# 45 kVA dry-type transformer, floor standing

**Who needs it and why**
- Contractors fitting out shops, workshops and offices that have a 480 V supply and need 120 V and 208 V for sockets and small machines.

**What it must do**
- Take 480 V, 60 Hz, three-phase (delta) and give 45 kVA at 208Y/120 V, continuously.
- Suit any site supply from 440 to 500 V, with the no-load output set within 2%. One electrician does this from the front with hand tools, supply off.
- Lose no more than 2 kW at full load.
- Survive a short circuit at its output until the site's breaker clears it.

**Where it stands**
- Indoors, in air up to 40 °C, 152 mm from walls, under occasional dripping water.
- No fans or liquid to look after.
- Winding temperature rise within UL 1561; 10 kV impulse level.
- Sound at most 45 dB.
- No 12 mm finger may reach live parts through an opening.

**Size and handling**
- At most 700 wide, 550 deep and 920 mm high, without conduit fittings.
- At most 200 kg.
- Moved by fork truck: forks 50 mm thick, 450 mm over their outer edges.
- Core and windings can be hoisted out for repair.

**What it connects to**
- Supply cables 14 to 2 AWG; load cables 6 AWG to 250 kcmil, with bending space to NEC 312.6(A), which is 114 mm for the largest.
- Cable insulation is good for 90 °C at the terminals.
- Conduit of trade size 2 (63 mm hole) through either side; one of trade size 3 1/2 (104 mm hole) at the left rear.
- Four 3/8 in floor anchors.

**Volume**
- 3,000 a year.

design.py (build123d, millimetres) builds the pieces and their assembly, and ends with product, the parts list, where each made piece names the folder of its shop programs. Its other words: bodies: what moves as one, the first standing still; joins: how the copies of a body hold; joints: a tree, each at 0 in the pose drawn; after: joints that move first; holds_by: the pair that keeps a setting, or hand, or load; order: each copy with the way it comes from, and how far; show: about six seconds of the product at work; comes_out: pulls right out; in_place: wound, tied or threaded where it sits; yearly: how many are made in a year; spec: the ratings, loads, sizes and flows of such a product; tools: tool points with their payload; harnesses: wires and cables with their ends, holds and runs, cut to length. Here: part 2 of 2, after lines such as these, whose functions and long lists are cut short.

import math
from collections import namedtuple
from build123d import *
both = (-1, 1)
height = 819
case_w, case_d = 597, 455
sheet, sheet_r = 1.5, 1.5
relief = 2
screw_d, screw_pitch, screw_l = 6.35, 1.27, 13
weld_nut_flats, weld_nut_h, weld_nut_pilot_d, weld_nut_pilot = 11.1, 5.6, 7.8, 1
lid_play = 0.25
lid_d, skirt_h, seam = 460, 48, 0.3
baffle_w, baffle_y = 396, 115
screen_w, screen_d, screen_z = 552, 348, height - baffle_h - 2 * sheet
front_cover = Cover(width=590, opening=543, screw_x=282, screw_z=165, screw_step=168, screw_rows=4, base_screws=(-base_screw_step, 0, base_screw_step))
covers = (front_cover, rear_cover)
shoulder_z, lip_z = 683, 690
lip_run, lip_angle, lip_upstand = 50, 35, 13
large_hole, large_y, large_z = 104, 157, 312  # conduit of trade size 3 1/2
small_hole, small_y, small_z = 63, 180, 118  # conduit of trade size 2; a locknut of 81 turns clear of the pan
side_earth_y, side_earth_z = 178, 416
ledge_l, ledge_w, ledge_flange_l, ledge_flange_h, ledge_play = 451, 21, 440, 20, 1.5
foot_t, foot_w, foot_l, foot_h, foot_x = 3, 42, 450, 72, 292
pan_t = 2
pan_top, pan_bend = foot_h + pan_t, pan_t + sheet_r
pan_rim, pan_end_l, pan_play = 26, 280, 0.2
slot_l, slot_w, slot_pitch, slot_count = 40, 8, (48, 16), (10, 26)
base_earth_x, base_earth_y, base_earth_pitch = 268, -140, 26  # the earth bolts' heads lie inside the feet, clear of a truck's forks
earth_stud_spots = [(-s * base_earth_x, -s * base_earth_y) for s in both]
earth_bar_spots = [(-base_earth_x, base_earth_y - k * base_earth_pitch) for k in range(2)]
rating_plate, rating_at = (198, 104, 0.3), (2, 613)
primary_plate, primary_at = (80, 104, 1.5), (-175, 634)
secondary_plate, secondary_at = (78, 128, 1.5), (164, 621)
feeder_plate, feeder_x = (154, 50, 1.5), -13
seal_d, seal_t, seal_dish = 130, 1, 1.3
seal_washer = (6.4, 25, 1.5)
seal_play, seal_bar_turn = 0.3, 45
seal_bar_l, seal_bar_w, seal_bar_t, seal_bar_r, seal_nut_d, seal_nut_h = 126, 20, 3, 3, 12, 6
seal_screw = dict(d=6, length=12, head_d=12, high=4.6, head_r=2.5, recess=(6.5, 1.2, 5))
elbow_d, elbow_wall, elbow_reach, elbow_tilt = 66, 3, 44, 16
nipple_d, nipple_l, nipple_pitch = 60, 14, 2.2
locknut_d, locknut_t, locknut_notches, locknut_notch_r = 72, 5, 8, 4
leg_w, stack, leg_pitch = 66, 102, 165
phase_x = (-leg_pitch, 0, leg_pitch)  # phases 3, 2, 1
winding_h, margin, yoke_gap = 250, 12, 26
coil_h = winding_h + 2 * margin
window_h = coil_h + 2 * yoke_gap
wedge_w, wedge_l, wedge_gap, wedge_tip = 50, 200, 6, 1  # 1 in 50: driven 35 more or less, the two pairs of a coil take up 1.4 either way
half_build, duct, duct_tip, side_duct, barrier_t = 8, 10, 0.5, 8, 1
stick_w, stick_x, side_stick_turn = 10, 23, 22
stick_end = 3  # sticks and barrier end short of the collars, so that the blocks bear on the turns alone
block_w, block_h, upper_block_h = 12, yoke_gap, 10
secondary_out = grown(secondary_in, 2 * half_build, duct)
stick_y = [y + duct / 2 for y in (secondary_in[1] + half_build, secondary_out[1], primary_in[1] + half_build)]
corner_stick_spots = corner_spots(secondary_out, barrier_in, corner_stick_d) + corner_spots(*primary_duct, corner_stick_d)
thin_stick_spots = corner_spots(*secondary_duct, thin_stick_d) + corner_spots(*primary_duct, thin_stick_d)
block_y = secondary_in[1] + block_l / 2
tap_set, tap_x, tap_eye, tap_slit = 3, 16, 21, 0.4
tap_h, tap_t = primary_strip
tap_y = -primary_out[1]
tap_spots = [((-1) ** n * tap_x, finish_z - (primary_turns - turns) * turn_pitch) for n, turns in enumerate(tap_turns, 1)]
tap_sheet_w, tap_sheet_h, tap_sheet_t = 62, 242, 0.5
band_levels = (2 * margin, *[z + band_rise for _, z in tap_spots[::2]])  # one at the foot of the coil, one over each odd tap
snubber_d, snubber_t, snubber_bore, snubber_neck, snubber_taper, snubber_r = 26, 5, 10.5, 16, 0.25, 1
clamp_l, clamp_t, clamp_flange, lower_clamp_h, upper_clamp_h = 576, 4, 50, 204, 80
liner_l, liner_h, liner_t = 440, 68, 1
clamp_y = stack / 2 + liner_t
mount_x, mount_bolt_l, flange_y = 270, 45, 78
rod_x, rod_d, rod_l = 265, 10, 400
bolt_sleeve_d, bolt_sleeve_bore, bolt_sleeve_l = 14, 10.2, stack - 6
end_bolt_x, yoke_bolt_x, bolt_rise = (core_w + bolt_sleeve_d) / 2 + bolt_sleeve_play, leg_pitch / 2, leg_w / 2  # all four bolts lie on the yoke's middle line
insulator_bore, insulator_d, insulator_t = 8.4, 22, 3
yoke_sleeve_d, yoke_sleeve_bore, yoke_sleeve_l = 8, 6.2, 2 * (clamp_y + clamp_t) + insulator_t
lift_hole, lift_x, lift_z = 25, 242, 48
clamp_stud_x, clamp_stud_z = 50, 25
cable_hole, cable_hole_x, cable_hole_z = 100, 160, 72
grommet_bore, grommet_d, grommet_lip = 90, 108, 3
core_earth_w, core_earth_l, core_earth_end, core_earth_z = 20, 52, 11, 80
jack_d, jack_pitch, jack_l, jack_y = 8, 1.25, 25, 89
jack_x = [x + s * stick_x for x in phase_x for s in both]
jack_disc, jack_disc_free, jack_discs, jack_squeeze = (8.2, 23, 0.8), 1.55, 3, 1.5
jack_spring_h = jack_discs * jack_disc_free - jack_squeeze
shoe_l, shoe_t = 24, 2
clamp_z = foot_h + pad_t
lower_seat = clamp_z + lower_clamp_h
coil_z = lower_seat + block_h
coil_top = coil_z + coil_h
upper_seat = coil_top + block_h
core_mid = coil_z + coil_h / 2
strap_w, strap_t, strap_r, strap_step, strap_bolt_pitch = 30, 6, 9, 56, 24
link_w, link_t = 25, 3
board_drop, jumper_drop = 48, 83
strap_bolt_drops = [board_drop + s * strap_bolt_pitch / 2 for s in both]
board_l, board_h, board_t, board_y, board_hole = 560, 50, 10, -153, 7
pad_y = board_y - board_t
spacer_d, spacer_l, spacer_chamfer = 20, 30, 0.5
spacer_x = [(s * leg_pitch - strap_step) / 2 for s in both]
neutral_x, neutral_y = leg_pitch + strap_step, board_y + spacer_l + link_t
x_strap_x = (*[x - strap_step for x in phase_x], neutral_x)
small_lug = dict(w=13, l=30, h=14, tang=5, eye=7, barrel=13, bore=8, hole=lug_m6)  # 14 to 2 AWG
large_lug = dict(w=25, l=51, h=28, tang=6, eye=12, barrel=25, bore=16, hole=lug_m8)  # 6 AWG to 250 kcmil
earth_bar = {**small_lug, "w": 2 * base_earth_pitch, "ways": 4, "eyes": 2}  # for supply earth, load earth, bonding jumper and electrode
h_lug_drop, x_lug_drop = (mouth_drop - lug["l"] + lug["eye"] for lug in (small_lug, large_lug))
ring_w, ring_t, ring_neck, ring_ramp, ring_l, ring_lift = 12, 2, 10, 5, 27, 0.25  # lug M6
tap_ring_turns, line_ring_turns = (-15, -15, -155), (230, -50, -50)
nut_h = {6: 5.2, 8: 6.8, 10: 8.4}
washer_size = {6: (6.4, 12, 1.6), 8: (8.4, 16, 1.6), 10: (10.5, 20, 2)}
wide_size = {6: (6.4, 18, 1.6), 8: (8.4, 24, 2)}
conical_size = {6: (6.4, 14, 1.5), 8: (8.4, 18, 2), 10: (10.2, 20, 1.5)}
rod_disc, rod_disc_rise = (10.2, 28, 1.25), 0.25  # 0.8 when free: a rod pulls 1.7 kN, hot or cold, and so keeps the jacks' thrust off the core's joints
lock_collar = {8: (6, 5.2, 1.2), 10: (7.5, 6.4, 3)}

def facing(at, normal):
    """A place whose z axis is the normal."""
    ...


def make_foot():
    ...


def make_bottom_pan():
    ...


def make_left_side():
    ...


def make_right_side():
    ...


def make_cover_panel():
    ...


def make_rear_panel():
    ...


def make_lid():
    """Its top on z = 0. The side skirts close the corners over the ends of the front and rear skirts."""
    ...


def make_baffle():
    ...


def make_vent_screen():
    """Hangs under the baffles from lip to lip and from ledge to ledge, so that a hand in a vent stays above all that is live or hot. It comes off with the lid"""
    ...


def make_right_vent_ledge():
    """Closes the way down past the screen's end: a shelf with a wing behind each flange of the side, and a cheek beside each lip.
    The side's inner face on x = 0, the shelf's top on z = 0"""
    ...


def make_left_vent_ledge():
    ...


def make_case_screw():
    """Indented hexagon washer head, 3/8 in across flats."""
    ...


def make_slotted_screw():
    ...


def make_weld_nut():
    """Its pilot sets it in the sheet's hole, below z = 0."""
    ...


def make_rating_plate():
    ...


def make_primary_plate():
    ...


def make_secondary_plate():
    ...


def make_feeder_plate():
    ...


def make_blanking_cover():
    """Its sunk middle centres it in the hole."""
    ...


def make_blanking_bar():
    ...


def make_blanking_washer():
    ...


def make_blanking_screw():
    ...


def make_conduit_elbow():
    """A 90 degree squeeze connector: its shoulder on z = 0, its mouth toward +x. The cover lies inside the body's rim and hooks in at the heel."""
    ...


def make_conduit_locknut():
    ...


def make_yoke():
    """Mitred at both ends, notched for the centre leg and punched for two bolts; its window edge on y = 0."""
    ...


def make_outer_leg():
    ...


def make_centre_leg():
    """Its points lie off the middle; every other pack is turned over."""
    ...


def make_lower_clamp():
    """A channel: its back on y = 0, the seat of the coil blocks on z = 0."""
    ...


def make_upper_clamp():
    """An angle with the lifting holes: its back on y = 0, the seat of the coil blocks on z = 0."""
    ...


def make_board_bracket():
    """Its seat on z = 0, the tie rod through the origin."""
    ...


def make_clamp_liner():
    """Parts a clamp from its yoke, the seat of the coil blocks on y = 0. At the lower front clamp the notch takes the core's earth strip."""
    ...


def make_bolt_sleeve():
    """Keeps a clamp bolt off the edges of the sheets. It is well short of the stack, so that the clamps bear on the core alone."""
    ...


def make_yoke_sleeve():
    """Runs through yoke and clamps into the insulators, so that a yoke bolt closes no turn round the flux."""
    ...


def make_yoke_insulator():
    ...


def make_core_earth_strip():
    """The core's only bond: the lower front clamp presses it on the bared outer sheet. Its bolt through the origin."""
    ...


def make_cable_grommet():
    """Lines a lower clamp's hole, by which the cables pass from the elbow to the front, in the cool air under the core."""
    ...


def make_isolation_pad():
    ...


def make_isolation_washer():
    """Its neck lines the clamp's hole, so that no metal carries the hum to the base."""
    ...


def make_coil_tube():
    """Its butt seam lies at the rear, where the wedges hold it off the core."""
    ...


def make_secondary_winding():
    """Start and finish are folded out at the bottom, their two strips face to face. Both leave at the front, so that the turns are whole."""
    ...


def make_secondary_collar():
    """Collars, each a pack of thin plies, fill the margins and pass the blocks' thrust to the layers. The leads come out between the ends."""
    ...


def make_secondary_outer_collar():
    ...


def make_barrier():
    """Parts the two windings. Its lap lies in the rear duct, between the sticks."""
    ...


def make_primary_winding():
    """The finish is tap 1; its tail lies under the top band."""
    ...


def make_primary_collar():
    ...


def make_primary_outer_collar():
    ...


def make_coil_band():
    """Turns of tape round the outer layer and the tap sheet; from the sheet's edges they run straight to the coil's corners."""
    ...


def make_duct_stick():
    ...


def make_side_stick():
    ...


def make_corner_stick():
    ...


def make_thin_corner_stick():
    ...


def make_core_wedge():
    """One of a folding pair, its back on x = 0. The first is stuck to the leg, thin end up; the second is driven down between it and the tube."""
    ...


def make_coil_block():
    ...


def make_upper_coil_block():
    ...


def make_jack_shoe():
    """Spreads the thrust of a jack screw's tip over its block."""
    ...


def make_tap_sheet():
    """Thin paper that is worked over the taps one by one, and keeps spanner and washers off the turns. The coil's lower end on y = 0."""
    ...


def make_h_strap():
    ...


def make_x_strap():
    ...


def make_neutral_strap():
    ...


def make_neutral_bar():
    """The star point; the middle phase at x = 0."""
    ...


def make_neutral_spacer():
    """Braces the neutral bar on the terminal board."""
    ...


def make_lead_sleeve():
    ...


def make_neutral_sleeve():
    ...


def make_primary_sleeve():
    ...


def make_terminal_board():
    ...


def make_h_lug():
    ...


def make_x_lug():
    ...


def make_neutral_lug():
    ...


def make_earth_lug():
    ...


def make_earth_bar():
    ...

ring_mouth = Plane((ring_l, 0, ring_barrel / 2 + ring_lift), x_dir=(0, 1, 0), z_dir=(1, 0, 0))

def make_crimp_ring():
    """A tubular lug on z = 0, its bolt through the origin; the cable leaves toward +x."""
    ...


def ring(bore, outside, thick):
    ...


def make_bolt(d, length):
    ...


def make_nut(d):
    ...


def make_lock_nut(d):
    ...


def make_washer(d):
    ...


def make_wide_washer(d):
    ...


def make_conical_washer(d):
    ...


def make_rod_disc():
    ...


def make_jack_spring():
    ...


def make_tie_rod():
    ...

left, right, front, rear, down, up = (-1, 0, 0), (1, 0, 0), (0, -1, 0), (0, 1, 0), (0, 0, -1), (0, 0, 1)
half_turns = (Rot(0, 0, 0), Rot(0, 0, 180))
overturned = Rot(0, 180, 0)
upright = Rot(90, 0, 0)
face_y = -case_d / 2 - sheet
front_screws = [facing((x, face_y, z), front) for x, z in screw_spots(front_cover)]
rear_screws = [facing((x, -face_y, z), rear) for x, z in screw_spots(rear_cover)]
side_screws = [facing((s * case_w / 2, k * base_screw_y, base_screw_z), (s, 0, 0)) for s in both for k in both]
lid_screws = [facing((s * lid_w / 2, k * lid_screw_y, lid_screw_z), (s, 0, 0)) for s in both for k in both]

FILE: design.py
front_grips = [2 * sheet] * 2 * front_cover.screw_rows + [sheet + pan_t] * len(front_cover.base_screws)
screw_grips = front_grips + [2 * sheet] * len(rear_screws) + [sheet + pan_play + pan_t] * len(side_screws) + [2 * sheet + lid_play] * len(lid_screws)
weld_nuts = [place * overturned * Pos(0, 0, grip) for place, grip in zip(front_screws + rear_screws + side_screws + lid_screws, screw_grips)]
feeder_place = Pos(feeder_x, face_y + sheet / 2, lip_z) * Rot(lip_angle, 0, 0) * Pos(0, relief + feeder_plate[1] / 2, sheet / 2)
seal_place = facing((-case_w / 2, large_y, large_z), left)
seal_floor = seal_place * Pos(0, 0, seal_t - seal_dish)
elbow_place = facing((-case_w / 2, small_y, small_z), left) * Rot(0, 0, 180 + elbow_tilt)

coils = [Pos(x, 0, coil_z) for x in phase_x]
margins = [coil * Pos(0, 0, z) for coil in coils for z in (0, coil_h - margin)]
stick_feet = [coil * Pos(0, 0, stick_end) for coil in coils]
corner_x, corner_y, side_stick_r = secondary_out[0] - secondary_out[2], secondary_out[1] - secondary_out[2], secondary_out[2] + side_duct / 2
side_stick_places = [turn * Pos(corner_x, k * corner_y) * Rot(0, 0, k * side_stick_turn) * Pos(side_stick_r, 0) for turn in half_turns for k in (-1, 0, 1)]
lower_blocks, upper_blocks = ([Pos(x, k * block_y, z) for k in both for x in jack_x] for z in (lower_seat, coil_top))
jack_shoes = [Pos(x, k * jack_y, coil_top + upper_block_h) for k in both for x in jack_x]
jack_seats = [facing((x, k * jack_y, upper_seat), down) for k in both for x in jack_x]
h_ends, x_ends = ([Pos(x, 0, coil_z) * overturned for x in row] for row in (phase_x, x_strap_x))
lug_y = pad_y - strap_t
rod_spots = [(s * rod_x, k * flange_y) for k in both for s in both]
rod_seats = [*[facing((x, y, lower_seat - clamp_t * (2 if y < 0 else 1)), down) for x, y in rod_spots], *[facing((x, y, upper_seat + clamp_t), up) for x, y in rod_spots]]
rod_nut_seats = [seat * Pos(0, 0, rod_disc[2] + rod_disc_rise) for seat in rod_seats]
leg_faces = [Pos(x, 0, core_mid) * Rot(0, 0, 90 * k) * Pos(stack / 2, 0, 0) for x in phase_x for k in both]
mounts = [Pos(s * mount_x, k * flange_y, 0) for k in both for s in both]
mount_top = clamp_z + clamp_t + snubber_t
live_tap_x, live_tap_z = tap_spots[tap_set - 1]
tap_rings = [Pos(x + live_tap_x, tap_y - tap_eye, coil_z + live_tap_z + tap_h / 2) * Rot(0, 0, turn) for x, turn in zip(phase_x, tap_ring_turns)]
line_rings = [end * facing((0, lug_y, jumper_drop), front) * Rot(0, 0, turn) for end, turn in zip(h_ends, line_ring_turns)]
clamp_rings = [turn * facing((clamp_stud_x, -clamp_y - clamp_t, clamp_z + clamp_stud_z), front) for turn in half_turns]
pan_rings = [Pos(*spot, pan_top) * turn for spot, turn in zip(earth_stud_spots, half_turns[::-1])]
earth_bar_place = Pos(-base_earth_x, base_earth_y - base_earth_pitch / 2, pan_top) * Rot(0, 0, -90)
earth_lug_place = facing((sheet - case_w / 2, side_earth_y, side_earth_z), right) * half_turns[1]
liners = [turn * seat * facing((0, -stack / 2, 0), front) for seat in (Pos(0, 0, lower_seat) * overturned, Pos(0, 0, upper_seat)) for turn in half_turns]
core_earth = liners[0] * Pos(0, core_earth_z)
clamp_bolt_axes, yoke_bolt_axes = ([facing((k * x, 0, core_mid + s * (window_h / 2 + bolt_rise)), rear) for s in both for k in both] for x in (end_bolt_x, yoke_bolt_x))
spacers = [facing((x, board_y, coil_z - board_drop), rear) for x in spacer_x]

# Bolted joints: thread, length, and for each bolt the face under its nut's washers and the grip behind that face
bolted = {
    "Clamp": (10, 130, [(axis * Pos(0, 0, clamp_y + clamp_t), 2 * (clamp_y + clamp_t)) for axis in clamp_bolt_axes]),
    "Yoke": (6, 140, [(axis * Pos(0, 0, clamp_y + clamp_t + insulator_t), 2 * (clamp_y + clamp_t + insulator_t)) for axis in yoke_bolt_axes]),
    "Core earth": (6, 16, [(core_earth * Pos(0, 0, liner_t + clamp_t), liner_t + clamp_t)]),
    "Board": (6, 30, [(facing((s * rod_x, pad_y, coil_z - strap_bolt_drops[1]), front), board_t + clamp_t) for s in both]),
    "Strap": (6, 30, [(end * facing((0, board_y, drop), rear), strap_t + board_t) for ends in (h_ends, x_ends) for drop in strap_bolt_drops for end in ends]),
    "Neutral": (6, 55, [(place * Pos(0, 0, spacer_l + link_t), board_t + spacer_l + link_t) for place in spacers]),
    "H lug": (6, 25, [(end * facing((0, lug_y - small_lug["tang"], h_lug_drop), front), strap_t + small_lug["tang"]) for end in h_ends]),
    "X lug": (8, 30, [(end * facing((0, lug_y - large_lug["tang"], x_lug_drop), front), strap_t + large_lug["tang"]) for end in x_ends]),
    "Jumper": (6, 20, [(place * Pos(0, 0, ring_t), strap_t + ring_t) for place in line_rings]),
    "Tap": (6, 20, [(place * Pos(0, 0, ring_t), tap_h + ring_t) for place in tap_rings]),
    "Earth": (6, 25, [*[(place * Pos(0, 0, ring_t), wall + ring_t) for rings, wall in ((clamp_rings, clamp_t), (pan_rings, foot_t + pan_t)) for place in rings],
                      *[(Pos(*spot, pan_top + earth_bar["tang"]), foot_t + pan_t + earth_bar["tang"]) for spot in earth_bar_spots],
                      (earth_lug_place * Pos(0, 0, small_lug["tang"]), sheet + small_lug["tang"])]),
}
# Aluminium, copper and laminate have a wide washer on each face, under the head as under the conical washer.
# M6 is tightened to 5 N m (4.2 kN) and M8 to 12 N m (7.5 kN): 19 MPa on the aluminium, with the conical washers half pressed.
# A tap's bolt takes 3 N m (2.5 kN) between two spanners: 28 MPa on the edges of the eye.
spread = {joint: wide_size[d] for joint, (d, *_) in bolted.items() if joint not in ("Clamp", "Core earth")}
heads_on_steel = ("Clamp", "Core earth", "Board", "Earth")
head_washer = {joint: (washer_size if joint in heads_on_steel else wide_size)[d] for joint, (d, *_) in bolted.items()}


def bolts(joint):
    d, length, seats = bolted[joint]
    bolt = make_bolt(d, length)
    return [seat * overturned * Pos(0, 0, grip + head_washer[joint][2]) * bolt for seat, grip in seats]


def washers(joint):
    washer = ring(*head_washer[joint])
    return [seat * overturned * Pos(0, 0, grip) * washer for seat, grip in bolted[joint][2]]


def wide_washers(joint):
    d, _, seats = bolted[joint]
    washer = make_wide_washer(d)
    return [seat * washer for seat, _ in seats]


def spring_seats(joint):
    return [seat * Pos(0, 0, spread[joint][2] if joint in spread else 0) for seat, _ in bolted[joint][2]]


def conical_washers(joint):
    washer = make_conical_washer(bolted[joint][0])
    return [seat * washer for seat in spring_seats(joint)]


def nuts(joint):
    d = bolted[joint][0]
    nut = make_nut(d)
    return [seat * Pos(0, 0, conical_size[d][2]) * nut for seat in spring_seats(joint)]


if __name__ == "__main__":
    foot, baffle, weld_nut, cable_grommet = make_foot(), make_baffle(), make_weld_nut(), make_cable_grommet()
    case_screw, slotted_screw = make_case_screw(), make_slotted_screw()
    yoke, outer_leg, lower_clamp, upper_clamp = make_yoke(), make_outer_leg(), make_lower_clamp(), make_upper_clamp()
    board_bracket, terminal_board, tie_rod = make_board_bracket(), make_terminal_board(), make_tie_rod()
    isolation_pad, isolation_washer, mount_bolt, lock_nut = make_isolation_pad(), make_isolation_washer(), make_bolt(10, mount_bolt_l), make_lock_nut(10)
    washer_m10, rod_spring, nut_m10 = make_washer(10), make_rod_disc(), make_nut(10)
    coil_tube, barrier, secondary, primary = make_coil_tube(), make_barrier(), make_secondary_winding(), make_primary_winding()
    secondary_collar, secondary_outer_collar = make_secondary_collar(), make_secondary_outer_collar()
    primary_collar, primary_outer_collar = make_primary_collar(), make_primary_outer_collar()
    lead_sleeve, neutral_sleeve, primary_sleeve = make_lead_sleeve(), make_neutral_sleeve(), make_primary_sleeve()
    duct_stick, side_stick, core_wedge, coil_block = make_duct_stick(), make_side_stick(), make_core_wedge(), make_coil_block()
    corner_stick, thin_corner_stick, upper_coil_block = make_corner_stick(), make_thin_corner_stick(), make_upper_coil_block()
    jack_shoe, jack_screw, jack_spring, jack_nut = make_jack_shoe(), make_bolt(jack_d, jack_l), make_jack_spring(), make_lock_nut(jack_d)
    tap_sheet, coil_band, crimp_ring = make_tap_sheet(), make_coil_band(), make_crimp_ring()
    clamp_liner, bolt_sleeve, neutral_spacer = make_clamp_liner(), make_bolt_sleeve(), make_neutral_spacer()
    yoke_sleeve, yoke_insulator = make_yoke_sleeve(), make_yoke_insulator()
    h_strap, x_strap, h_lug, x_lug = make_h_strap(), make_x_strap(), make_h_lug(), make_x_lug()

    assembly = Compound(children=[
        Pos(0, 0, foot_h) * make_bottom_pan(),  # Bottom pan-1
        *[turn * Pos(foot_x, 0, 0) * foot for turn in half_turns],  # Foot
        Location((-case_w / 2, 0, 0), (0, 0, 180)) * make_left_side(),  # Left side-1
        Pos(case_w / 2, 0, 0) * make_right_side(),  # Right side-1
        Pos(0, -case_d / 2, 0) * make_cover_panel(),  # Cover panel-1
        Location((0, case_d / 2, 0), (0, 0, 180)) * make_rear_panel(),  # Rear panel-1
        Pos(0, 0, height) * make_lid(),  # Lid-1
        *[turn * Pos(0, -baffle_y, height - sheet) * baffle for turn in half_turns],  # Baffle
        Pos(0, 0, screen_z) * make_vent_screen(),  # Vent screen-1
        Pos(sheet - case_w / 2, 0, screen_z - ledge_play) * make_left_vent_ledge(),  # Left vent ledge-1
        Pos(case_w / 2 - sheet, 0, screen_z - ledge_play) * make_right_vent_ledge(),  # Right vent ledge-1
        *[place * case_screw for place in front_screws],  # Front screw
        *[place * slotted_screw for place in rear_screws],  # Rear screw
        *[place * slotted_screw for place in side_screws],  # Side screw
        *[place * slotted_screw for place in lid_screws],  # Lid screw
        *[place * weld_nut for place in weld_nuts],  # Weld nut
        facing((rating_at[0], face_y, rating_at[1]), front) * make_rating_plate(),  # Rating plate-1
        facing((primary_at[0], face_y, primary_at[1]), front) * make_primary_plate(),  # Primary plate-1
        facing((secondary_at[0], face_y, secondary_at[1]), front) * make_secondary_plate(),  # Secondary plate-1
        feeder_place * make_feeder_plate(),  # Feeder plate-1
        seal_place * make_blanking_cover(),  # Blanking cover-1
        seal_place * Location((0, 0, -sheet), seal_bar_turn) * make_blanking_bar(),  # Blanking bar-1
        seal_floor * make_blanking_washer(),  # Blanking washer-1
        seal_floor * Pos(0, 0, seal_washer[2]) * make_blanking_screw(),  # Blanking screw-1
        elbow_place * make_conduit_elbow(),  # Conduit elbow-1
        elbow_place * Pos(0, 0, -sheet - locknut_t) * make_conduit_locknut(),  # Conduit locknut-1

        *[Pos(0, 0, core_mid + s * window_h / 2) * Rot(90 * s, 0, 0) * yoke for s in both],  # Yoke
        *[turn * Pos(leg_pitch, 0, core_mid) * upright * outer_leg for turn in half_turns[::-1]],  # Outer leg
        Pos(0, 0, core_mid) * upright * make_centre_leg(),  # Centre leg-1
        *[turn * Pos(0, -clamp_y, lower_seat) * lower_clamp for turn in half_turns],  # Lower clamp
        *[turn * Pos(0, -clamp_y, upper_seat) * upper_clamp for turn in half_turns],  # Upper clamp
        *[Pos(s * rod_x, -flange_y, lower_seat - clamp_t) * overturned * board_bracket for s in both],  # Board bracket
        *[place * clamp_liner for place in liners],  # Clamp liner
        *[axis * Pos(0, 0, -bolt_sleeve_l / 2) * bolt_sleeve for axis in clamp_bolt_axes],  # Bolt sleeve
        *bolts("Clamp"),  # Clamp bolt
        *washers("Clamp"),  # Clamp washer
        *conical_washers("Clamp"),  # Clamp conical washer
        *nuts("Clamp"),  # Clamp nut
        *[axis * Pos(0, 0, -yoke_sleeve_l / 2) * yoke_sleeve for axis in yoke_bolt_axes],  # Yoke sleeve
        *[axis * end * Pos(0, 0, clamp_y + clamp_t) * yoke_insulator for end in (overturned, Pos()) for axis in yoke_bolt_axes],  # Yoke insulator
        *bolts("Yoke"),  # Yoke bolt
        *washers("Yoke"),  # Yoke washer
        *wide_washers("Yoke"),  # Yoke wide washer
        *conical_washers("Yoke"),  # Yoke conical washer
        *nuts("Yoke"),  # Yoke nut
        core_earth * make_core_earth_strip(),  # Core earth strip-1
        *bolts("Core earth"),  # Core earth bolt
        *washers("Core earth"),  # Core earth washer
        *conical_washers("Core earth"),  # Core earth conical washer
        *nuts("Core earth"),  # Core earth nut
        *[Pos(x, y, core_mid + rod_l / 2) * tie_rod for x, y in rod_spots],  # Tie rod
        *[seat * rod_spring for seat in rod_seats],  # Tie rod conical washer
        *[seat * nut_m10 for seat in rod_nut_seats],  # Tie rod nut
        *[seat * Pos(0, 0, nut_h[10]) * nut_m10 for seat in rod_nut_seats],  # Tie rod jam nut
        *[facing((k * cable_hole_x, s * (clamp_y + clamp_t / 2), clamp_z + cable_hole_z), rear) * cable_grommet for s in both for k in both],  # Cable grommet
        *[place * Pos(0, 0, foot_h) * isolation_pad for place in mounts],  # Isolation pad
        *[place * Pos(0, 0, clamp_z + clamp_t) * isolation_washer for place in mounts],  # Isolation washer
        *[place * Pos(0, 0, foot_h - foot_t) * overturned * mount_bolt for place in mounts],  # Mount bolt
        *[place * Pos(0, 0, mount_top) * washer_m10 for place in mounts],  # Mount washer
        *[place * Pos(0, 0, mount_top + washer_size[10][2]) * lock_nut for place in mounts],  # Mount nut

        *[coil * half_turns[1] * coil_tube for coil in coils],  # Coil tube
        *[coil * secondary for coil in coils],  # Secondary winding
        *[place * secondary_collar for place in margins],  # Secondary collar
        *[place * secondary_outer_collar for place in margins],  # Secondary outer collar
        *[coil * half_turns[1] * barrier for coil in stick_feet],  # Barrier
        *[coil * primary for coil in coils],  # Primary winding
        *[place * primary_collar for place in margins],  # Primary collar
        *[place * primary_outer_collar for place in margins],  # Primary outer collar
        *[coil * Pos(s * stick_x, k * y, 0) * duct_stick for coil in stick_feet for y in stick_y for k in both for s in both],  # Duct stick
        *[coil * place * side_stick for coil in stick_feet for place in side_stick_places],  # Side stick
        *[coil * Pos(*spot) * corner_stick for coil in stick_feet for spot in corner_stick_spots],  # Corner stick
        *[coil * Pos(*spot) * thin_corner_stick for coil in stick_feet for spot in thin_stick_spots],  # Thin corner stick
        *[face * core_wedge for face in leg_faces],  # Core wedge
        *[face * Pos(wedge_gap, 0, 0) * overturned * core_wedge for face in leg_faces],  # Core wedge
        *[place * coil_block for place in lower_blocks],  # Coil block
        *[place * upper_coil_block for place in upper_blocks],  # Upper coil block
        *[place * jack_shoe for place in jack_shoes],  # Jack shoe
        *[place * Pos(0, 0, shoe_t + jack_l) * jack_screw for place in jack_shoes],  # Jack screw
        *[seat * jack_spring for seat in jack_seats],  # Jack conical washer
        *[seat * Pos(0, 0, jack_spring_h) * jack_nut for seat in jack_seats],  # Jack nut
        *[coil * facing((0, tap_y, 0), front) * tap_sheet for coil in coils],  # Tap sheet
        *[coil * Pos(0, 0, z) * coil_band for coil in coils for z in band_levels],  # Coil band

        *[end * h_strap for end in h_ends],  # H strap
        *[end * x_strap for end in x_ends[:3]],  # X strap
        x_ends[3] * make_neutral_strap(),  # Neutral strap-1
        facing((0, neutral_y, coil_z - board_drop), front) * make_neutral_bar(),  # Neutral bar-1
        *[coil * lead_sleeve for coil in coils],  # Lead sleeve
        *[coil * neutral_sleeve for coil in coils],  # Neutral sleeve
        *[coil * primary_sleeve for coil in coils],  # Primary sleeve
        facing((0, board_y, coil_z - board_drop), front) * terminal_board,  # Terminal board-1
        *bolts("Board"),  # Board bolt
        *washers("Board"),  # Board washer
        *wide_washers("Board"),  # Board wide washer
        *conical_washers("Board"),  # Board conical washer
        *nuts("Board"),  # Board nut
        *bolts("Strap"),  # Strap bolt
        *washers("Strap"),  # Strap washer
        *wide_washers("Strap"),  # Strap wide washer
        *conical_washers("Strap"),  # Strap conical washer
        *nuts("Strap"),  # Strap nut
        *[place * neutral_spacer for place in spacers],  # Neutral spacer
        *bolts("Neutral"),  # Neutral bolt
        *washers("Neutral"),  # Neutral washer
        *wide_washers("Neutral"),  # Neutral wide washer
        *conical_washers("Neutral"),  # Neutral conical washer
        *nuts("Neutral"),  # Neutral nut
        *[end * facing((0, lug_y, h_lug_drop), front) * h_lug for end in h_ends],  # H lug
        *bolts("H lug"),  # H lug bolt
        *washers("H lug"),  # H lug washer
        *wide_washers("H lug"),  # H lug wide washer
        *conical_washers("H lug"),  # H lug conical washer
        *nuts("H lug"),  # H lug nut
        *[end * facing((0, lug_y, x_lug_drop), front) * x_lug for end in x_ends[:3]],  # X lug
        x_ends[3] * facing((0, lug_y, x_lug_drop), front) * make_neutral_lug(),  # Neutral lug-1
        *bolts("X lug"),  # X lug bolt
        *washers("X lug"),  # X lug washer
        *wide_washers("X lug"),  # X lug wide washer
        *conical_washers("X lug"),  # X lug conical washer
        *nuts("X lug"),  # X lug nut
        *[place * crimp_ring for place in tap_rings + line_rings],  # Jumper ring
        *bolts("Jumper"),  # Jumper bolt
        *washers("Jumper"),  # Jumper washer
        *wide_washers("Jumper"),  # Jumper wide washer
        *conical_washers("Jumper"),  # Jumper conical washer
        *nuts("Jumper"),  # Jumper nut
        *bolts("Tap"),  # Tap bolt
        *washers("Tap"),  # Tap washer
        *wide_washers("Tap"),  # Tap wide washer
        *conical_washers("Tap"),  # Tap conical washer
        *nuts("Tap"),  # Tap nut
        earth_bar_place * make_earth_bar(),  # Earth bar-1
        earth_lug_place * make_earth_lug(),  # Earth lug-1

        *[place * crimp_ring for place in clamp_rings + pan_rings],  # Earth ring
        *bolts("Earth"),  # Earth bolt
        *washers("Earth"),  # Earth washer
        *wide_washers("Earth"),  # Earth wide washer
        *conical_washers("Earth"),  # Earth conical washer
        *nuts("Earth"),  # Earth nut
    ])


def copies(piece, count, skip=0):
    return [f"{piece}-{skip + n + 1}" for n in range(count)]


def made(material, finish, *names):
    return {name: {"folder": name.lower().replace(" ", "_"), "material": material, "finish": finish} for name in names}


def thread(male, d, pitch, end, start=0):
    return [{"male": male, "d": d, "pitch": pitch, "from": [0, 0, start], "to": [0, 0, end]}]


def put(names, way, travel, then=()):
    if then:
        return {"put": names, "path": [[travel * v for v in way], *then]}
    return {"put": names, "from": way, "travel": travel}


def wind(*names):
    return {"put": list(names), "in_place": "wound"}


def bolts_in(joint, count, way, skip=0, then=()):
    """Washer and bolt from the given side; where there is no straight way in, by the further moves."""
    length = bolted[joint][1]
    return [put(copies(f"{joint} washer", count, skip), way, length, then), put(copies(f"{joint} bolt", count, skip), way, length + 2, then)]


def nuts_on(joint, count, way, skip=0, then=(), travel=18):
    kinds = ("wide washer", "conical washer", "nut") if joint in spread else ("conical washer", "nut")
    return [put(copies(f"{joint} {kind}", count, skip), way, travel, then) for kind in kinds]


def clamp_steps(level, group, way):
    """The front clamp takes the end bolts; sleeves, liner and the rear clamp go on over them. A drift lines the sheets up for the yoke bolts."""
    skip = 2 * level
    return [put([f"Clamp liner-{skip + 1}"], way, 130), put([group], way, 130), *bolts_in("Clamp", 2, front, skip),
            put(copies("Bolt sleeve", 2, skip), rear, 130), put([f"Clamp liner-{skip + 2}"], rear, 80), put([("Lower clamp-2", "Upper clamp-2")[level]], rear, 80),
            put(copies("Yoke sleeve", 2, skip), front, 130), put(copies("Yoke insulator", 2, skip), front, 20), *bolts_in("Yoke", 2, front, skip),
            put(copies("Yoke insulator", 2, len(yoke_bolt_axes) + skip), rear, 30), *nuts_on("Yoke", 2, rear, skip, travel=30), *nuts_on("Clamp", 2, rear, skip)]


def collars(winding, n):
    return copies(f"{winding} collar", 2, 2 * n), copies(f"{winding} outer collar", 2, 2 * n)


def bands(n):
    return copies("Coil band", len(band_levels), len(band_levels) * n)


def sticks(n):
    """Those in the secondary's ducts, in the main duct and in the primary's ducts."""
    dogbones, thick, thin = copies("Duct stick", 12, 12 * n), copies("Corner stick", 8, 8 * n), copies("Thin corner stick", 8, 8 * n)
    return dogbones[:4] + thin[:4], dogbones[4:8] + copies("Side stick", 6, 6 * n) + thick[:4], dogbones[8:] + thick[4:] + thin[4:]


def coil_steps(n):
    k = n + 1
    inner, main, outer = sticks(n)
    return {"group": f"coil {k}", "steps": [
        {"put": [f"Coil tube-{k}"]},
        put(inner, up, coil_h + 10),
        wind(f"Secondary winding-{k}"),
        put([f"X strap-{k}"], front, 50),
        *[wind(*pair) for pair in collars("Secondary", n)],
        put(main, up, coil_h + 10),
        wind(f"Barrier-{k}"),
        wind(f"Primary winding-{k}"),
        put([f"H strap-{k}"], front, 50),
        put(outer, up, coil_h + 10),
        {"put": [f"{lead} sleeve-{k}" for lead in ("Lead", "Neutral", "Primary")], "in_place": "threaded"},
        *[wind(*pair) for pair in collars("Primary", n)],
        put([f"Tap sheet-{k}"], front, 60),
        wind(*bands(n)),
    ]}


def coil_joins(n):
    # Straps and neutral bar are TIG welded to the bared leads; a chill clamp keeps a strap's tin cool.
    # Glue is the baked varnish of class 220 C. It bonds all that touches; the main bonds are listed
    k = n + 1
    low, high, leg = f"Secondary winding-{k}", f"Primary winding-{k}", legs[n]
    inner, main, outer = sticks(n)
    blocks = copies("Upper coil block", 2, 2 * n) + copies("Upper coil block", 2, len(jack_x) + 2 * n)
    wedges = zip(copies("Core wedge", 2, 2 * n), copies("Core wedge", 2, len(leg_faces) + 2 * n))
    return [
        *[[name, low, "weld"] for name in (f"X strap-{k}", "Neutral bar-1")],
        [f"H strap-{k}", high, "weld"],
        *[[name, low, "glue"] for name in (f"Coil tube-{k}", *inner, *main)],
        *[[name, f"Barrier-{k}", "glue"] for name in main],
        *[[name, high, "glue"] for name in (f"Barrier-{k}", f"Tap sheet-{k}", *bands(n), *outer)],
        *[[name, f"{winding} winding-{k}", "glue"] for winding in ("Secondary", "Primary") for pair in collars(winding, n) for name in pair],
        *[[name, top, "glue"] for winding in ("Secondary", "Primary") for _, top in collars(winding, n) for name in blocks],
        [f"Lead sleeve-{k}", low, "glue"], [f"Neutral sleeve-{k}", low, "glue"], [f"Primary sleeve-{k}", high, "glue"],
        *[[*pair, "glue"] for fixed, driven in wedges for pair in ((leg, fixed), (fixed, driven), (driven, f"Coil tube-{k}"))],
        *[[leg, name, "glue"] for name in copies("Yoke", 2)],
    ]


def unscrewed(names, places):
    return [{"name": name.lower(), "type": "screw", "on": "frame", "moves": name.lower(), "at": tuple(place.position), "axis": tuple(place.z_axis.direction),
             "pitch": screw_pitch, "range": [0, screw_out], "comes_out": True} for name, place in zip(names, places)]


def weld_nuts_of(host, way=None):
    """The nuts on a side or on the pan; all of them, or those that are put on from one way."""
    return [name for name, owner, place in zip(copies("Weld nut", len(weld_nuts)), weld_nut_hosts, weld_nuts)
            if owner == host and (way is None or place.z_axis.direction == Vector(way))]


def nutted(group, host, ways, *more):
    return {"group": group, "steps": [{"put": [host]}, *[put(weld_nuts_of(host, way), way, 20) for way in ways], *more]}


def crimped(on, name, place):
    """A cable's end in the barrel of a ring that is bolted on."""
    mouth = place * ring_mouth.location
    return {"on": on, "drawn": name, "by": "ring M6", "at": tuple(mouth.position), "out": tuple(mouth.z_axis.direction), "row": tuple(place.z_axis.direction)}


def jumper(n, to, length, way, *onward, **holds):
    return {"name": f"Tap jumper {n + 1}", "after": "Jumper ring-6", "holds": holds,
            "ends": {"tap": crimped(f"Primary winding-{n + 1}", f"Jumper ring-{n + 1}", tap_rings[n]),
                     "line": crimped(f"H strap-{to + 1}", f"Jumper ring-{to + 4}", line_rings[to])},
            "runs": [["tap", length, *[tuple(tap_rings[n].position + step) for step in way], *onward, "line"]],
            "wires": [[f"H{3 - to}", "tap.1", "line.1", "AWG6 PTFE 600 V white", 35]]}  # nickel-plated lead wire for 250 C


def earth_strap(n, name):
    return {"name": name, "after": "Earth ring-4",
            "ends": {"core": crimped(f"Lower clamp-{n + 1}", f"Earth ring-{n + 1}", clamp_rings[n]), "case": crimped("Bottom pan-1", f"Earth ring-{n + 3}", pan_rings[n])},
            "runs": [["core", 205, "case"]],
            "wires": [["PE", "core.1", "case.1", "AWG6 silicone green-yellow"]]}


legs = ("Outer leg-1", "Centre leg-1", "Outer leg-2")
grey, glass_red, aramid = "#a0a7a3 paint", "#a8352a plastic", "#e2d3a2 plastic"
screw_out, panel_off, lid_off = 11 * 360, 700, 300
short_jumper_way = [(95, -30, -15), (105, -32, -90), (125, -36, -162)]  # from the tap, with slack to reach every tap
long_jumper_way = [(-62, -12, -25), (-55, 0, -65), (-75, 8, -105)]
jumper_tape = {"by": "tape", "on": "Tap sheet-2", "at": (0, tap_y - tap_sheet_t - 3, coil_z + 42), "along": left}  # glass cloth tape
from_below = [(0, 0, -105), (0, -110, 0)]
from_front, from_rear = ([(0, 0, pan_rim), (0, s * 140, 0)] for s in both)
front_screw_names, rear_screw_names, lid_screw_names = copies("Front screw", len(front_screws)), copies("Rear screw", len(rear_screws)), copies("Lid screw", len(lid_screws))
front_loose, rear_loose, lid_loose = ({name.lower(): screw_out for name in names} for names in (front_screw_names, rear_screw_names, lid_screw_names))
sides, ledges, pan = ("Left side-1", "Right side-1"), ("Left vent ledge-1", "Right vent ledge-1"), "Bottom pan-1"
weld_nut_hosts = [*[host for cover in covers for host in [side for side in sides for _ in range(cover.screw_rows)] + [pan] * len(cover.base_screws)],
                  *[pan] * len(side_screws), *[side for side in sides for _ in both]]
rod_fittings = ("Tie rod conical washer", "Tie rod nut", "Tie rod jam nut")
plates = ["Rating plate-1", "Primary plate-1", "Secondary plate-1", "Feeder plate-1"]

product = {
    "name": "45 kVA ventilated dry-type transformer",
    "yearly": 3000,
    "pieces": {
        **made("steel DC01", grey, "Bottom pan", "Left side", "Right side", "Cover panel", "Rear panel", "Lid", "Baffle", "Vent screen", "Left vent ledge", "Right vent ledge"),
        **made("mild steel S235", grey, "Foot"),
        **made("mild steel S235", "black paint", "Lower clamp", "Upper clamp", "Board bracket"),
        **made("galvanised steel DX51D", "zinc steel", "Jack shoe"),
        **made("grain-oriented electrical steel", "#3a3733 plastic", "Yoke", "Outer leg", "Centre leg"),
        **made("rubber CR", "black rubber", "Isolation pad", "Isolation washer"),
        # The taps' eyes stay bare: one is scraped bright when it is chosen, and takes a plated ring with joint compound
        **made("aluminium winding", "#d6a548 plastic", "Secondary winding", "Primary winding"),
        # The insulation system is of class 220 C: aramid paper and pressboard, bonded by a baked polyester varnish of that class
        **made("aramid paper", aramid, "Coil tube", "Barrier", "Secondary collar", "Secondary outer collar", "Primary collar", "Primary outer collar",
               "Tap sheet", "Clamp liner", "Yoke insulator"),
        **made("insulation winding", "#b9772b plastic", "Coil band"),  # plain glass cloth tape, bonded by the same varnish
        # The glass polyester of sticks, blocks and wedges, and the silicone glass of the sleeves, are grades of class 220 C
        **made("pultruded GRP", "#e8e4d2 plastic", "Duct stick", "Side stick", "Corner stick", "Thin corner stick", "Coil block", "Upper coil block"),
        **made("GPO-3 laminate", "#e8e4d2 plastic", "Core wedge"),
        **made("filament-wound GRP", "#e8e4d2 plastic", "Bolt sleeve", "Yoke sleeve"),
        **made("ceramic steatite", "#f0ece0 plastic", "Neutral spacer"),
        **made("GPO-3 laminate", glass_red, "Terminal board"),
        **made("copper ETP", "copper", "Core earth strip"),
        # The straps are tinned but for their weld ends
        **made("aluminium 1350", "aluminium", "H strap", "X strap", "Neutral strap", "Neutral bar"),
        **{f"{where} screw": {"bought": f"{head} serrated hex washer head screw 1/4-20 x 1/2", "material": "steel", "finish": "zinc steel", "grams": 7,
                              "threads": thread(True, screw_d, screw_pitch, -screw_l)}
           for where, head in (("Front", "indented"), ("Rear", "slotted"), ("Side", "slotted"), ("Lid", "slotted"))},
        "Weld nut": {"bought": "piloted hex weld nut 1/4-20", "material": "mild steel", "finish": grey, "grams": 3.5,
                     "threads": thread(False, screw_d, screw_pitch, weld_nut_h, -weld_nut_pilot)},
        "Cable grommet": {"bought": f"grommet for a hole of {cable_hole} in plate of {clamp_t}, bore {grommet_bore}", "material": "rubber EPDM", "finish": "black rubber", "grams": 28},
        "Rating plate": {"bought": "self-adhesive aluminium rating plate 198 x 104", "material": "aluminium", "finish": "#d5d8de paint", "grams": 17},
        "Primary plate": {"bought": "self-adhesive laminate plate 80 x 104", "material": "phenolic laminate", "finish": "#d80f2c plastic", "grams": 18},
        "Secondary plate": {"bought": "self-adhesive laminate plate 78 x 128", "material": "phenolic laminate", "finish": "#d80f2c plastic", "grams": 21},
        "Feeder plate": {"bought": "self-adhesive laminate plate 154 x 50", "material": "phenolic laminate", "finish": "#d80f2c plastic", "grams": 16},
        "Blanking cover": {"bought": "knockout blank, trade size 3 1/2", "material": "steel", "finish": "zinc steel", "grams": 100},
        "Blanking bar": {"bought": "backing bar for a knockout blank, trade size 3 1/2", "material": "steel", "finish": "zinc steel", "grams": 65, "threads": thread(False, seal_screw["d"], 1, -seal_nut_h)},
        "Blanking washer": {"bought": "fender washer 6.4 x 25 x 1.5", "material": "steel", "finish": "zinc steel", "grams": 5},
        "Blanking screw": {"bought": "ISO7045 M{d}x{length}".format(**seal_screw)},
        "Conduit elbow": {"bought": "90 degree squeeze connector for flexible conduit, trade size 2", "material": "zinc", "finish": "zinc", "grams": 750, "threads": thread(True, nipple_d, nipple_pitch, -nipple_l)},
        "Conduit locknut": {"bought": "conduit locknut, trade size 2", "material": "steel", "finish": "zinc steel", "grams": 45, "threads": thread(False, nipple_d, nipple_pitch, locknut_t)},
        **{name: {"bought": f"tinned aluminium {kind}, 600 V", "material": "aluminium", "finish": "aluminium", "grams": grams} for name, kind, grams in (
            ("H lug", "screw lug with anti-turn rib, 14 to 2 AWG", 10),
            ("X lug", "screw lug with anti-turn rib, 6 AWG to 250 kcmil", 45),
            ("Neutral lug", "two-way screw lug with anti-turn rib, 6 AWG to 250 kcmil", 75),
            ("Earth lug", "screw lug 14 to 2 AWG", 10),
            ("Earth bar", "four-way screw lug 14 to 2 AWG", 35))},
        **{f"{lead} sleeve": {"bought": f"heat-treated glass braid sleeving, bore {bore}, 240 C", "material": "fibreglass fabric", "finish": "#ece8dc plastic", "grams": grams}
           for lead, bore, grams in (("Lead", 12, 3), ("Neutral", 12, 2), ("Primary", 6, 4))},
        "Jumper ring": {"bought": "nickel-plated copper crimp lug 6 AWG, hole for M6, 340 C", "material": "copper", "finish": "nickel", "grams": 8},
        "Earth ring": {"bought": "tinned copper crimp lug 6 AWG, hole for M6", "material": "copper", "finish": "tin", "grams": 8},
        **{f"{joint} {kind}": {"bought": f"large washer ISO 7093 for M{bolted[joint][0]}", "material": "steel", "finish": "zinc steel", "grams": {6: 2.8, 8: 6.2}[bolted[joint][0]]}
           for joint in spread for kind in (("wide washer",) if joint in heads_on_steel else ("wide washer", "washer"))},
        **{f"{joint} bolt": {"bought": f"ISO4017 M{d}x{length}"} for joint, (d, length, _) in bolted.items()},
        **{f"{joint} washer": {"bought": f"ISO7089 M{bolted[joint][0]}"} for joint in heads_on_steel},
        **{f"{joint} conical washer": {"bought": f"conical washer DIN 6796 for M{d}", "material": "spring steel", "finish": "zinc steel", "grams": {6: 1.4, 8: 3.1}[d]}
           for joint, (d, *_) in bolted.items() if joint != "Clamp"},
        # A clamp bolt is tightened until its disc is just flat, and a yoke bolt to 4 N m: 3.3 kN each, and 0.6 MPa on 58 of the yoke's 66. The varnish locks their nuts.
        **{f"{joint} conical washer": {"bought": "conical disc washer DIN 2093, {1} x {0} x {2}".format(*size), "material": "spring steel", "finish": "blackened steel", "grams": grams}
           for joint, size, grams in (("Clamp", conical_size[10], 2.7), ("Tie rod", rod_disc, 5.2))},
        **{f"{joint} nut": {"bought": f"ISO4032 M{d}"} for joint, (d, *_) in {**bolted, "Tie rod": (10,)}.items()},
        "Tie rod": {"bought": f"ROD M{rod_d}x{rod_l}"},
        "Tie rod jam nut": {"bought": "ISO4032 M10"},
        "Jack screw": {"bought": f"ISO4017 M{jack_d}x{jack_l}"},
        "Jack conical washer": {"bought": "{3} conical disc washers DIN 2093, {1} x {0} x {2}, stacked in series".format(*jack_disc, jack_discs),
                                "material": "spring steel", "finish": "blackened steel", "grams": 6.8},
        "Jack nut": {"bought": f"all-metal lock nut ISO 7042 for M{jack_d}", "material": "steel", "finish": "zinc steel", "grams": 5.5,
                     "threads": thread(False, jack_d, jack_pitch, nut_h[jack_d] + lock_collar[jack_d][2])},
        "Mount bolt": {"bought": f"ISO4017 M10x{mount_bolt_l}"},
        "Mount washer": {"bought": "ISO7089 M10"},
        "Mount nut": {"bought": "ISO7040 M10"},  # run down only until it meets the rubber
    },
    "bodies": {
        "frame": ["Bottom pan-1"],
        "front panel": ["Cover panel-1", *plates],
        "rear panel": ["Rear panel-1"],
        "lid": ["Lid-1", *copies("Baffle", 2), "Vent screen-1"],
        **{name.lower(): [name] for name in front_screw_names + rear_screw_names + lid_screw_names},
    },
    "joins": [
        *[[name, "Bottom pan-1", "weld"] for name in copies("Foot", 2)],  # two rows of 11 spot welds a foot
        *[[name, host, "weld"] for host in (*sides, pan) for name in weld_nuts_of(host)],  # projection welds
        *[[name, other, "weld"] for name in copies("Baffle", 2) for other in ("Lid-1", "Vent screen-1")],  # spot welds
        *[[*pair, "weld"] for pair in zip(ledges, sides)],  # six spot welds each
        *[[name, "Lower clamp-1", "weld"] for name in copies("Board bracket", 2)],  # fillet welds
        *[[name, "Cover panel-1", "glue"] for name in plates],
        *[join for n in range(3) for join in coil_joins(n)],
        *[[block, clamp, "glue"] for n, clamp in enumerate(copies("Lower clamp", 2)) for block in copies("Coil block", 6, 6 * n)],  # varnish
        *[[*pair, "glue"] for one, other, count in (("Bolt sleeve", "Clamp bolt", 4), ("Yoke sleeve", "Yoke bolt", 4), ("Jack shoe", "Upper coil block", 12))
          for pair in zip(copies(one, count), copies(other, count))],  # varnish
        ["Neutral strap-1", "Neutral bar-1", "weld"],  # TIG
    ],
    "joints": [
        {"name": "front panel", "type": "slide", "on": "frame", "moves": "front panel", "at": [0, face_y, core_mid], "axis": front, "range": [0, panel_off], "comes_out": True, "after": front_loose},
        {"name": "rear panel", "type": "slide", "on": "frame", "moves": "rear panel", "at": [0, -face_y, core_mid], "axis": rear, "range": [0, panel_off], "comes_out": True, "after": rear_loose},
        {"name": "lid", "type": "slide", "on": "frame", "moves": "lid", "at": [0, 0, height], "axis": up, "range": [0, lid_off], "comes_out": True, "holds_by": "hand", "after": lid_loose},
        *unscrewed(front_screw_names, front_screws),
        *unscrewed(rear_screw_names, rear_screws),
        *unscrewed(lid_screw_names, lid_screws),
    ],
    # Supply: 480 V, three phases, 54.1 A from the site's disconnect to lugs H1 to H3, and by the H straps to the primaries' starts.
    # The jumpers close the delta: tap 3 of the left coil to H2, of the middle coil to H1, of the right coil to H3; 31.3 A each, 35 A on tap 7.
    # Load: 208Y/120 V, 125 A from the secondaries' starts by the X straps to lugs X1 to X3; their finishes meet on the neutral bar, which feeds X0.
    # X1 - X0 is thus in phase with H1 - H3, and the output lags by 30 degrees (Dyn1).
    # Earth: the strip bonds the core to the lower front clamp. Each lower clamp has a strap of its own across the rubber mounts to the pan and its earth bar.
    # The tie rods, on bare seats, bond each upper clamp to the clamp below it. The case screws bond the panels.
    # The installer brings the line cables, which stay under the coils, and bonds X0's second way to the earth bar. There is no fuse, fan, sensor or switch.
    "harnesses": [
        jumper(0, 1, 325, short_jumper_way),
        jumper(1, 2, 325, short_jumper_way),
        jumper(2, 0, 230, long_jumper_way, "tape", 195, tape=jumper_tape),
        earth_strap(0, "Earth strap"),
        earth_strap(1, "Rear earth strap"),
    ],
    "order": [
        *[coil_steps(n) for n in range(3)],
        {"group": "lower front clamp", "steps": [{"put": ["Lower clamp-1"]}, put(copies("Board bracket", 2), front, 50),
                                                 put(["Core earth strip-1"], rear, 30), *bolts_in("Core earth", 1, rear), *nuts_on("Core earth", 1, front)]},
        {"group": "neutral link", "steps": [{"put": ["Neutral bar-1"]}, put(["Neutral strap-1"], up, 50)]},
        {"group": "core and coils", "steps": [
            {"put": ["Yoke-1"]},
            {"put": list(legs), "in_place": "laced"},  # stacked pack by pack with the lower yoke
            *clamp_steps(0, "@lower front clamp", front),
            *[put(copies("Core wedge", 6)[n::2], way, 60) for n, way in enumerate((front, rear))],
            put(copies("Coil block", 12), up, 30),
            *[put([f"@coil {n + 1}"], up, 520) for n in range(3)],
            put(copies("Core wedge", 6, 6), up, 360),
            {"put": ["Yoke-2"], "in_place": "laced"},
            put(copies("Upper coil block", 12), up, 30), put(copies("Jack shoe", 12), up, 30),  # tacked with resin
            *clamp_steps(1, "Upper clamp-1", up),
            put(copies("Tie rod", 4), up, rod_l),
            *[put(copies(name, 4)[n::2], down, 40, [(s * 100, 0, 0)]) for name in rod_fittings for n, s in enumerate(both)],
            *[put(copies(name, 4, 4), up, 40) for name in rod_fittings[:2]],
            put(["@neutral link"], front, 10, from_below),
            {"put": ["Terminal board-1"], "path": from_below},
            *bolts_in("Board", 2, rear, then=from_below), *nuts_on("Board", 2, front),
            *bolts_in("Strap", 14, front), *[step for count, skip in ((3, 0), (3, 3), (4, 6), (4, 10)) for step in nuts_on("Strap", count, rear, skip, from_below)],
            put(copies("Neutral spacer", 2), down, 40),
            *bolts_in("Neutral", 2, front), *nuts_on("Neutral", 2, rear),
            # The jacks go in after the bake, so that they are free of varnish and are set on coils that have settled. The tie rods are drawn up with them, and locked.
            *[put(copies(name, 6, 6 * n), way, 40) for name in ("Jack nut", "Jack conical washer") for n, way in enumerate((front, rear))],
            put(copies("Jack screw", 12), up, 30),
            put(copies("Tie rod jam nut", 4, 4), up, 30),
            put([*copies("H lug", 3), *copies("X lug", 3), "Neutral lug-1"], front, 30),
            *bolts_in("Jumper", 3, rear, then=from_below),
            *bolts_in("H lug", 3, rear, then=from_below), *nuts_on("H lug", 3, front),
            *bolts_in("X lug", 4, rear, then=from_below), *nuts_on("X lug", 4, front),
            put(copies("Jumper ring", 3), front, 50), *bolts_in("Tap", 3, down),
            put(copies("Jumper ring", 3, 3), front, 18),
            *nuts_on("Tap", 3, up), *nuts_on("Jumper", 3, front),
            *[put(copies("Cable grommet", 2, 2 * n), way, 30) for n, way in enumerate((front, rear))],
        ]},
        {"group": "lid", "steps": [{"put": ["Lid-1"]}, put(copies("Baffle", 2), down, 60), put(["Vent screen-1"], down, 30)]},
        nutted("base", pan, (rear, right, left), put(copies("Foot", 2), down, 30)),
        nutted("left side", sides[0], (rear, front, right), put([ledges[0]], right, 90)),
        nutted("right side", sides[1], (rear, front, left), put([ledges[1]], left, 90)),
        {"put": ["@base"]},
        put(copies("Isolation pad", 4), up, 40),
        put(["@core and coils"], up, 100),
        put(copies("Mount bolt", 4), down, 48),
        *[put(copies(name, 4), up, 35) for name in ("Isolation washer", "Mount washer", "Mount nut")],
        put(["Earth bar-1"], up, 30),
        *bolts_in("Earth", 1, rear), *bolts_in("Earth", 1, front, 1), *[step for count, skip in ((1, 2), (1, 3), (2, 4)) for step in bolts_in("Earth", count, down, skip)],
        put(["Earth ring-1"], front, 22), put(["Earth ring-2"], rear, 22), put(["Earth ring-3"], up, 22, from_front), put(["Earth ring-4"], up, 22, from_rear),
        *nuts_on("Earth", 1, front), *nuts_on("Earth", 1, rear, 1),
        *nuts_on("Earth", 1, up, 2, from_front), *nuts_on("Earth", 1, up, 3, from_rear), *nuts_on("Earth", 2, up, 4, from_front),
        put(["@left side"], left, 100), put(copies("Side screw", 2), left, 20),
        put(["@right side"], right, 100), put(copies("Side screw", 2, 2), right, 20),
        put(["Earth lug-1"], right, 90, from_rear[1:]),
        *bolts_in("Earth", 1, left, 6), *nuts_on("Earth", 1, right, 6, from_rear[1:], travel=90),
        put(["Blanking cover-1"], left, 20), put(["Blanking bar-1"], right, 90, from_rear[1:]),
        put(["Blanking washer-1"], left, 20), put(["Blanking screw-1"], left, 20),
        put(["Conduit elbow-1"], left, 30), put(["Conduit locknut-1"], right, 90, from_rear),
        put(["Rear panel-1"], rear, 70), put(rear_screw_names, rear, 20),
        put(["Cover panel-1"], front, 70), put(front_screw_names, front, 20),
        put(["@lid"], up, 120),
        put(lid_screw_names[:2], left, 20), put(lid_screw_names[2:], right, 20),
        put(plates, front, 60),
    ],
    "show": [
        {"move": {**front_loose, **lid_loose}, "seconds": 1},
        {"move": {"front panel": panel_off}, "seconds": 1.5},
        {"move": {"lid": lid_off}, "seconds": 1.5},
        {"move": {"front panel": 0, "lid": 0}, "seconds": 1.5},
        {"move": dict.fromkeys({**front_loose, **lid_loose}, 0), "seconds": 1},
    ],
    "spec": {
        "grams": 166000,
        "size": [None, lid_d, height],
        "volts": 480, "amps": 54.1, "hz": 60, "bil_kv": 10, "cooling": "AN",
        "ka": 2.3,  # in a short circuit at the X terminals; the site's breaker clears it
        "ip": 30,
        "watts_lost": 1700,  # 1520 in the windings and leads at 170 C, 180 in the core
        "hot": dict.fromkeys(copies("Secondary winding", 3) + copies("Primary winding", 3), 190),  # the rated mean, 150 K over 40 C; the hottest spot may reach 220
        "flows": [{"of": "air", "bar": 0, "in": [slot_pitch[0] / 2, s * slot_pitch[1] / 2, pan_top], "out": [0, s * case_d / 2, (lip_z + height - skirt_h) / 2], "bore": slot_w - 2} for s in both],
        # A quarter of the weight, doubled for a snatch, at one of the four lifting holes that pull together
        # A primary's axial thrust at the first peak of a terminal fault, cold and on the worst tap; its secondary pushes as hard the other way
        "loads": [{"on": "Upper clamp-1", "newtons": 815, "way": up, "at": [-lift_x, -clamp_y - clamp_t / 2, upper_seat + lift_z + lift_hole / 2]},
                  {"on": "Primary winding-2", "newtons": 2400, "way": down}],
        "mates": [["H strap-1", "lug M6", [-leg_pitch, lug_y, coil_z - h_lug_drop], front], ["X strap-1", "lug M8", [x_strap_x[0], lug_y, coil_z - x_lug_drop], front],
                  ["Neutral strap-1", "lug M8", [neutral_x, lug_y, coil_z - x_lug_drop], front], ["Primary winding-1", "lug M6", tuple(tap_rings[0].position), up]],
        "swap": {"pull": up, "grip": "Upper clamp-1", "release": "lid", "live": False, "tools": True},
    },
}
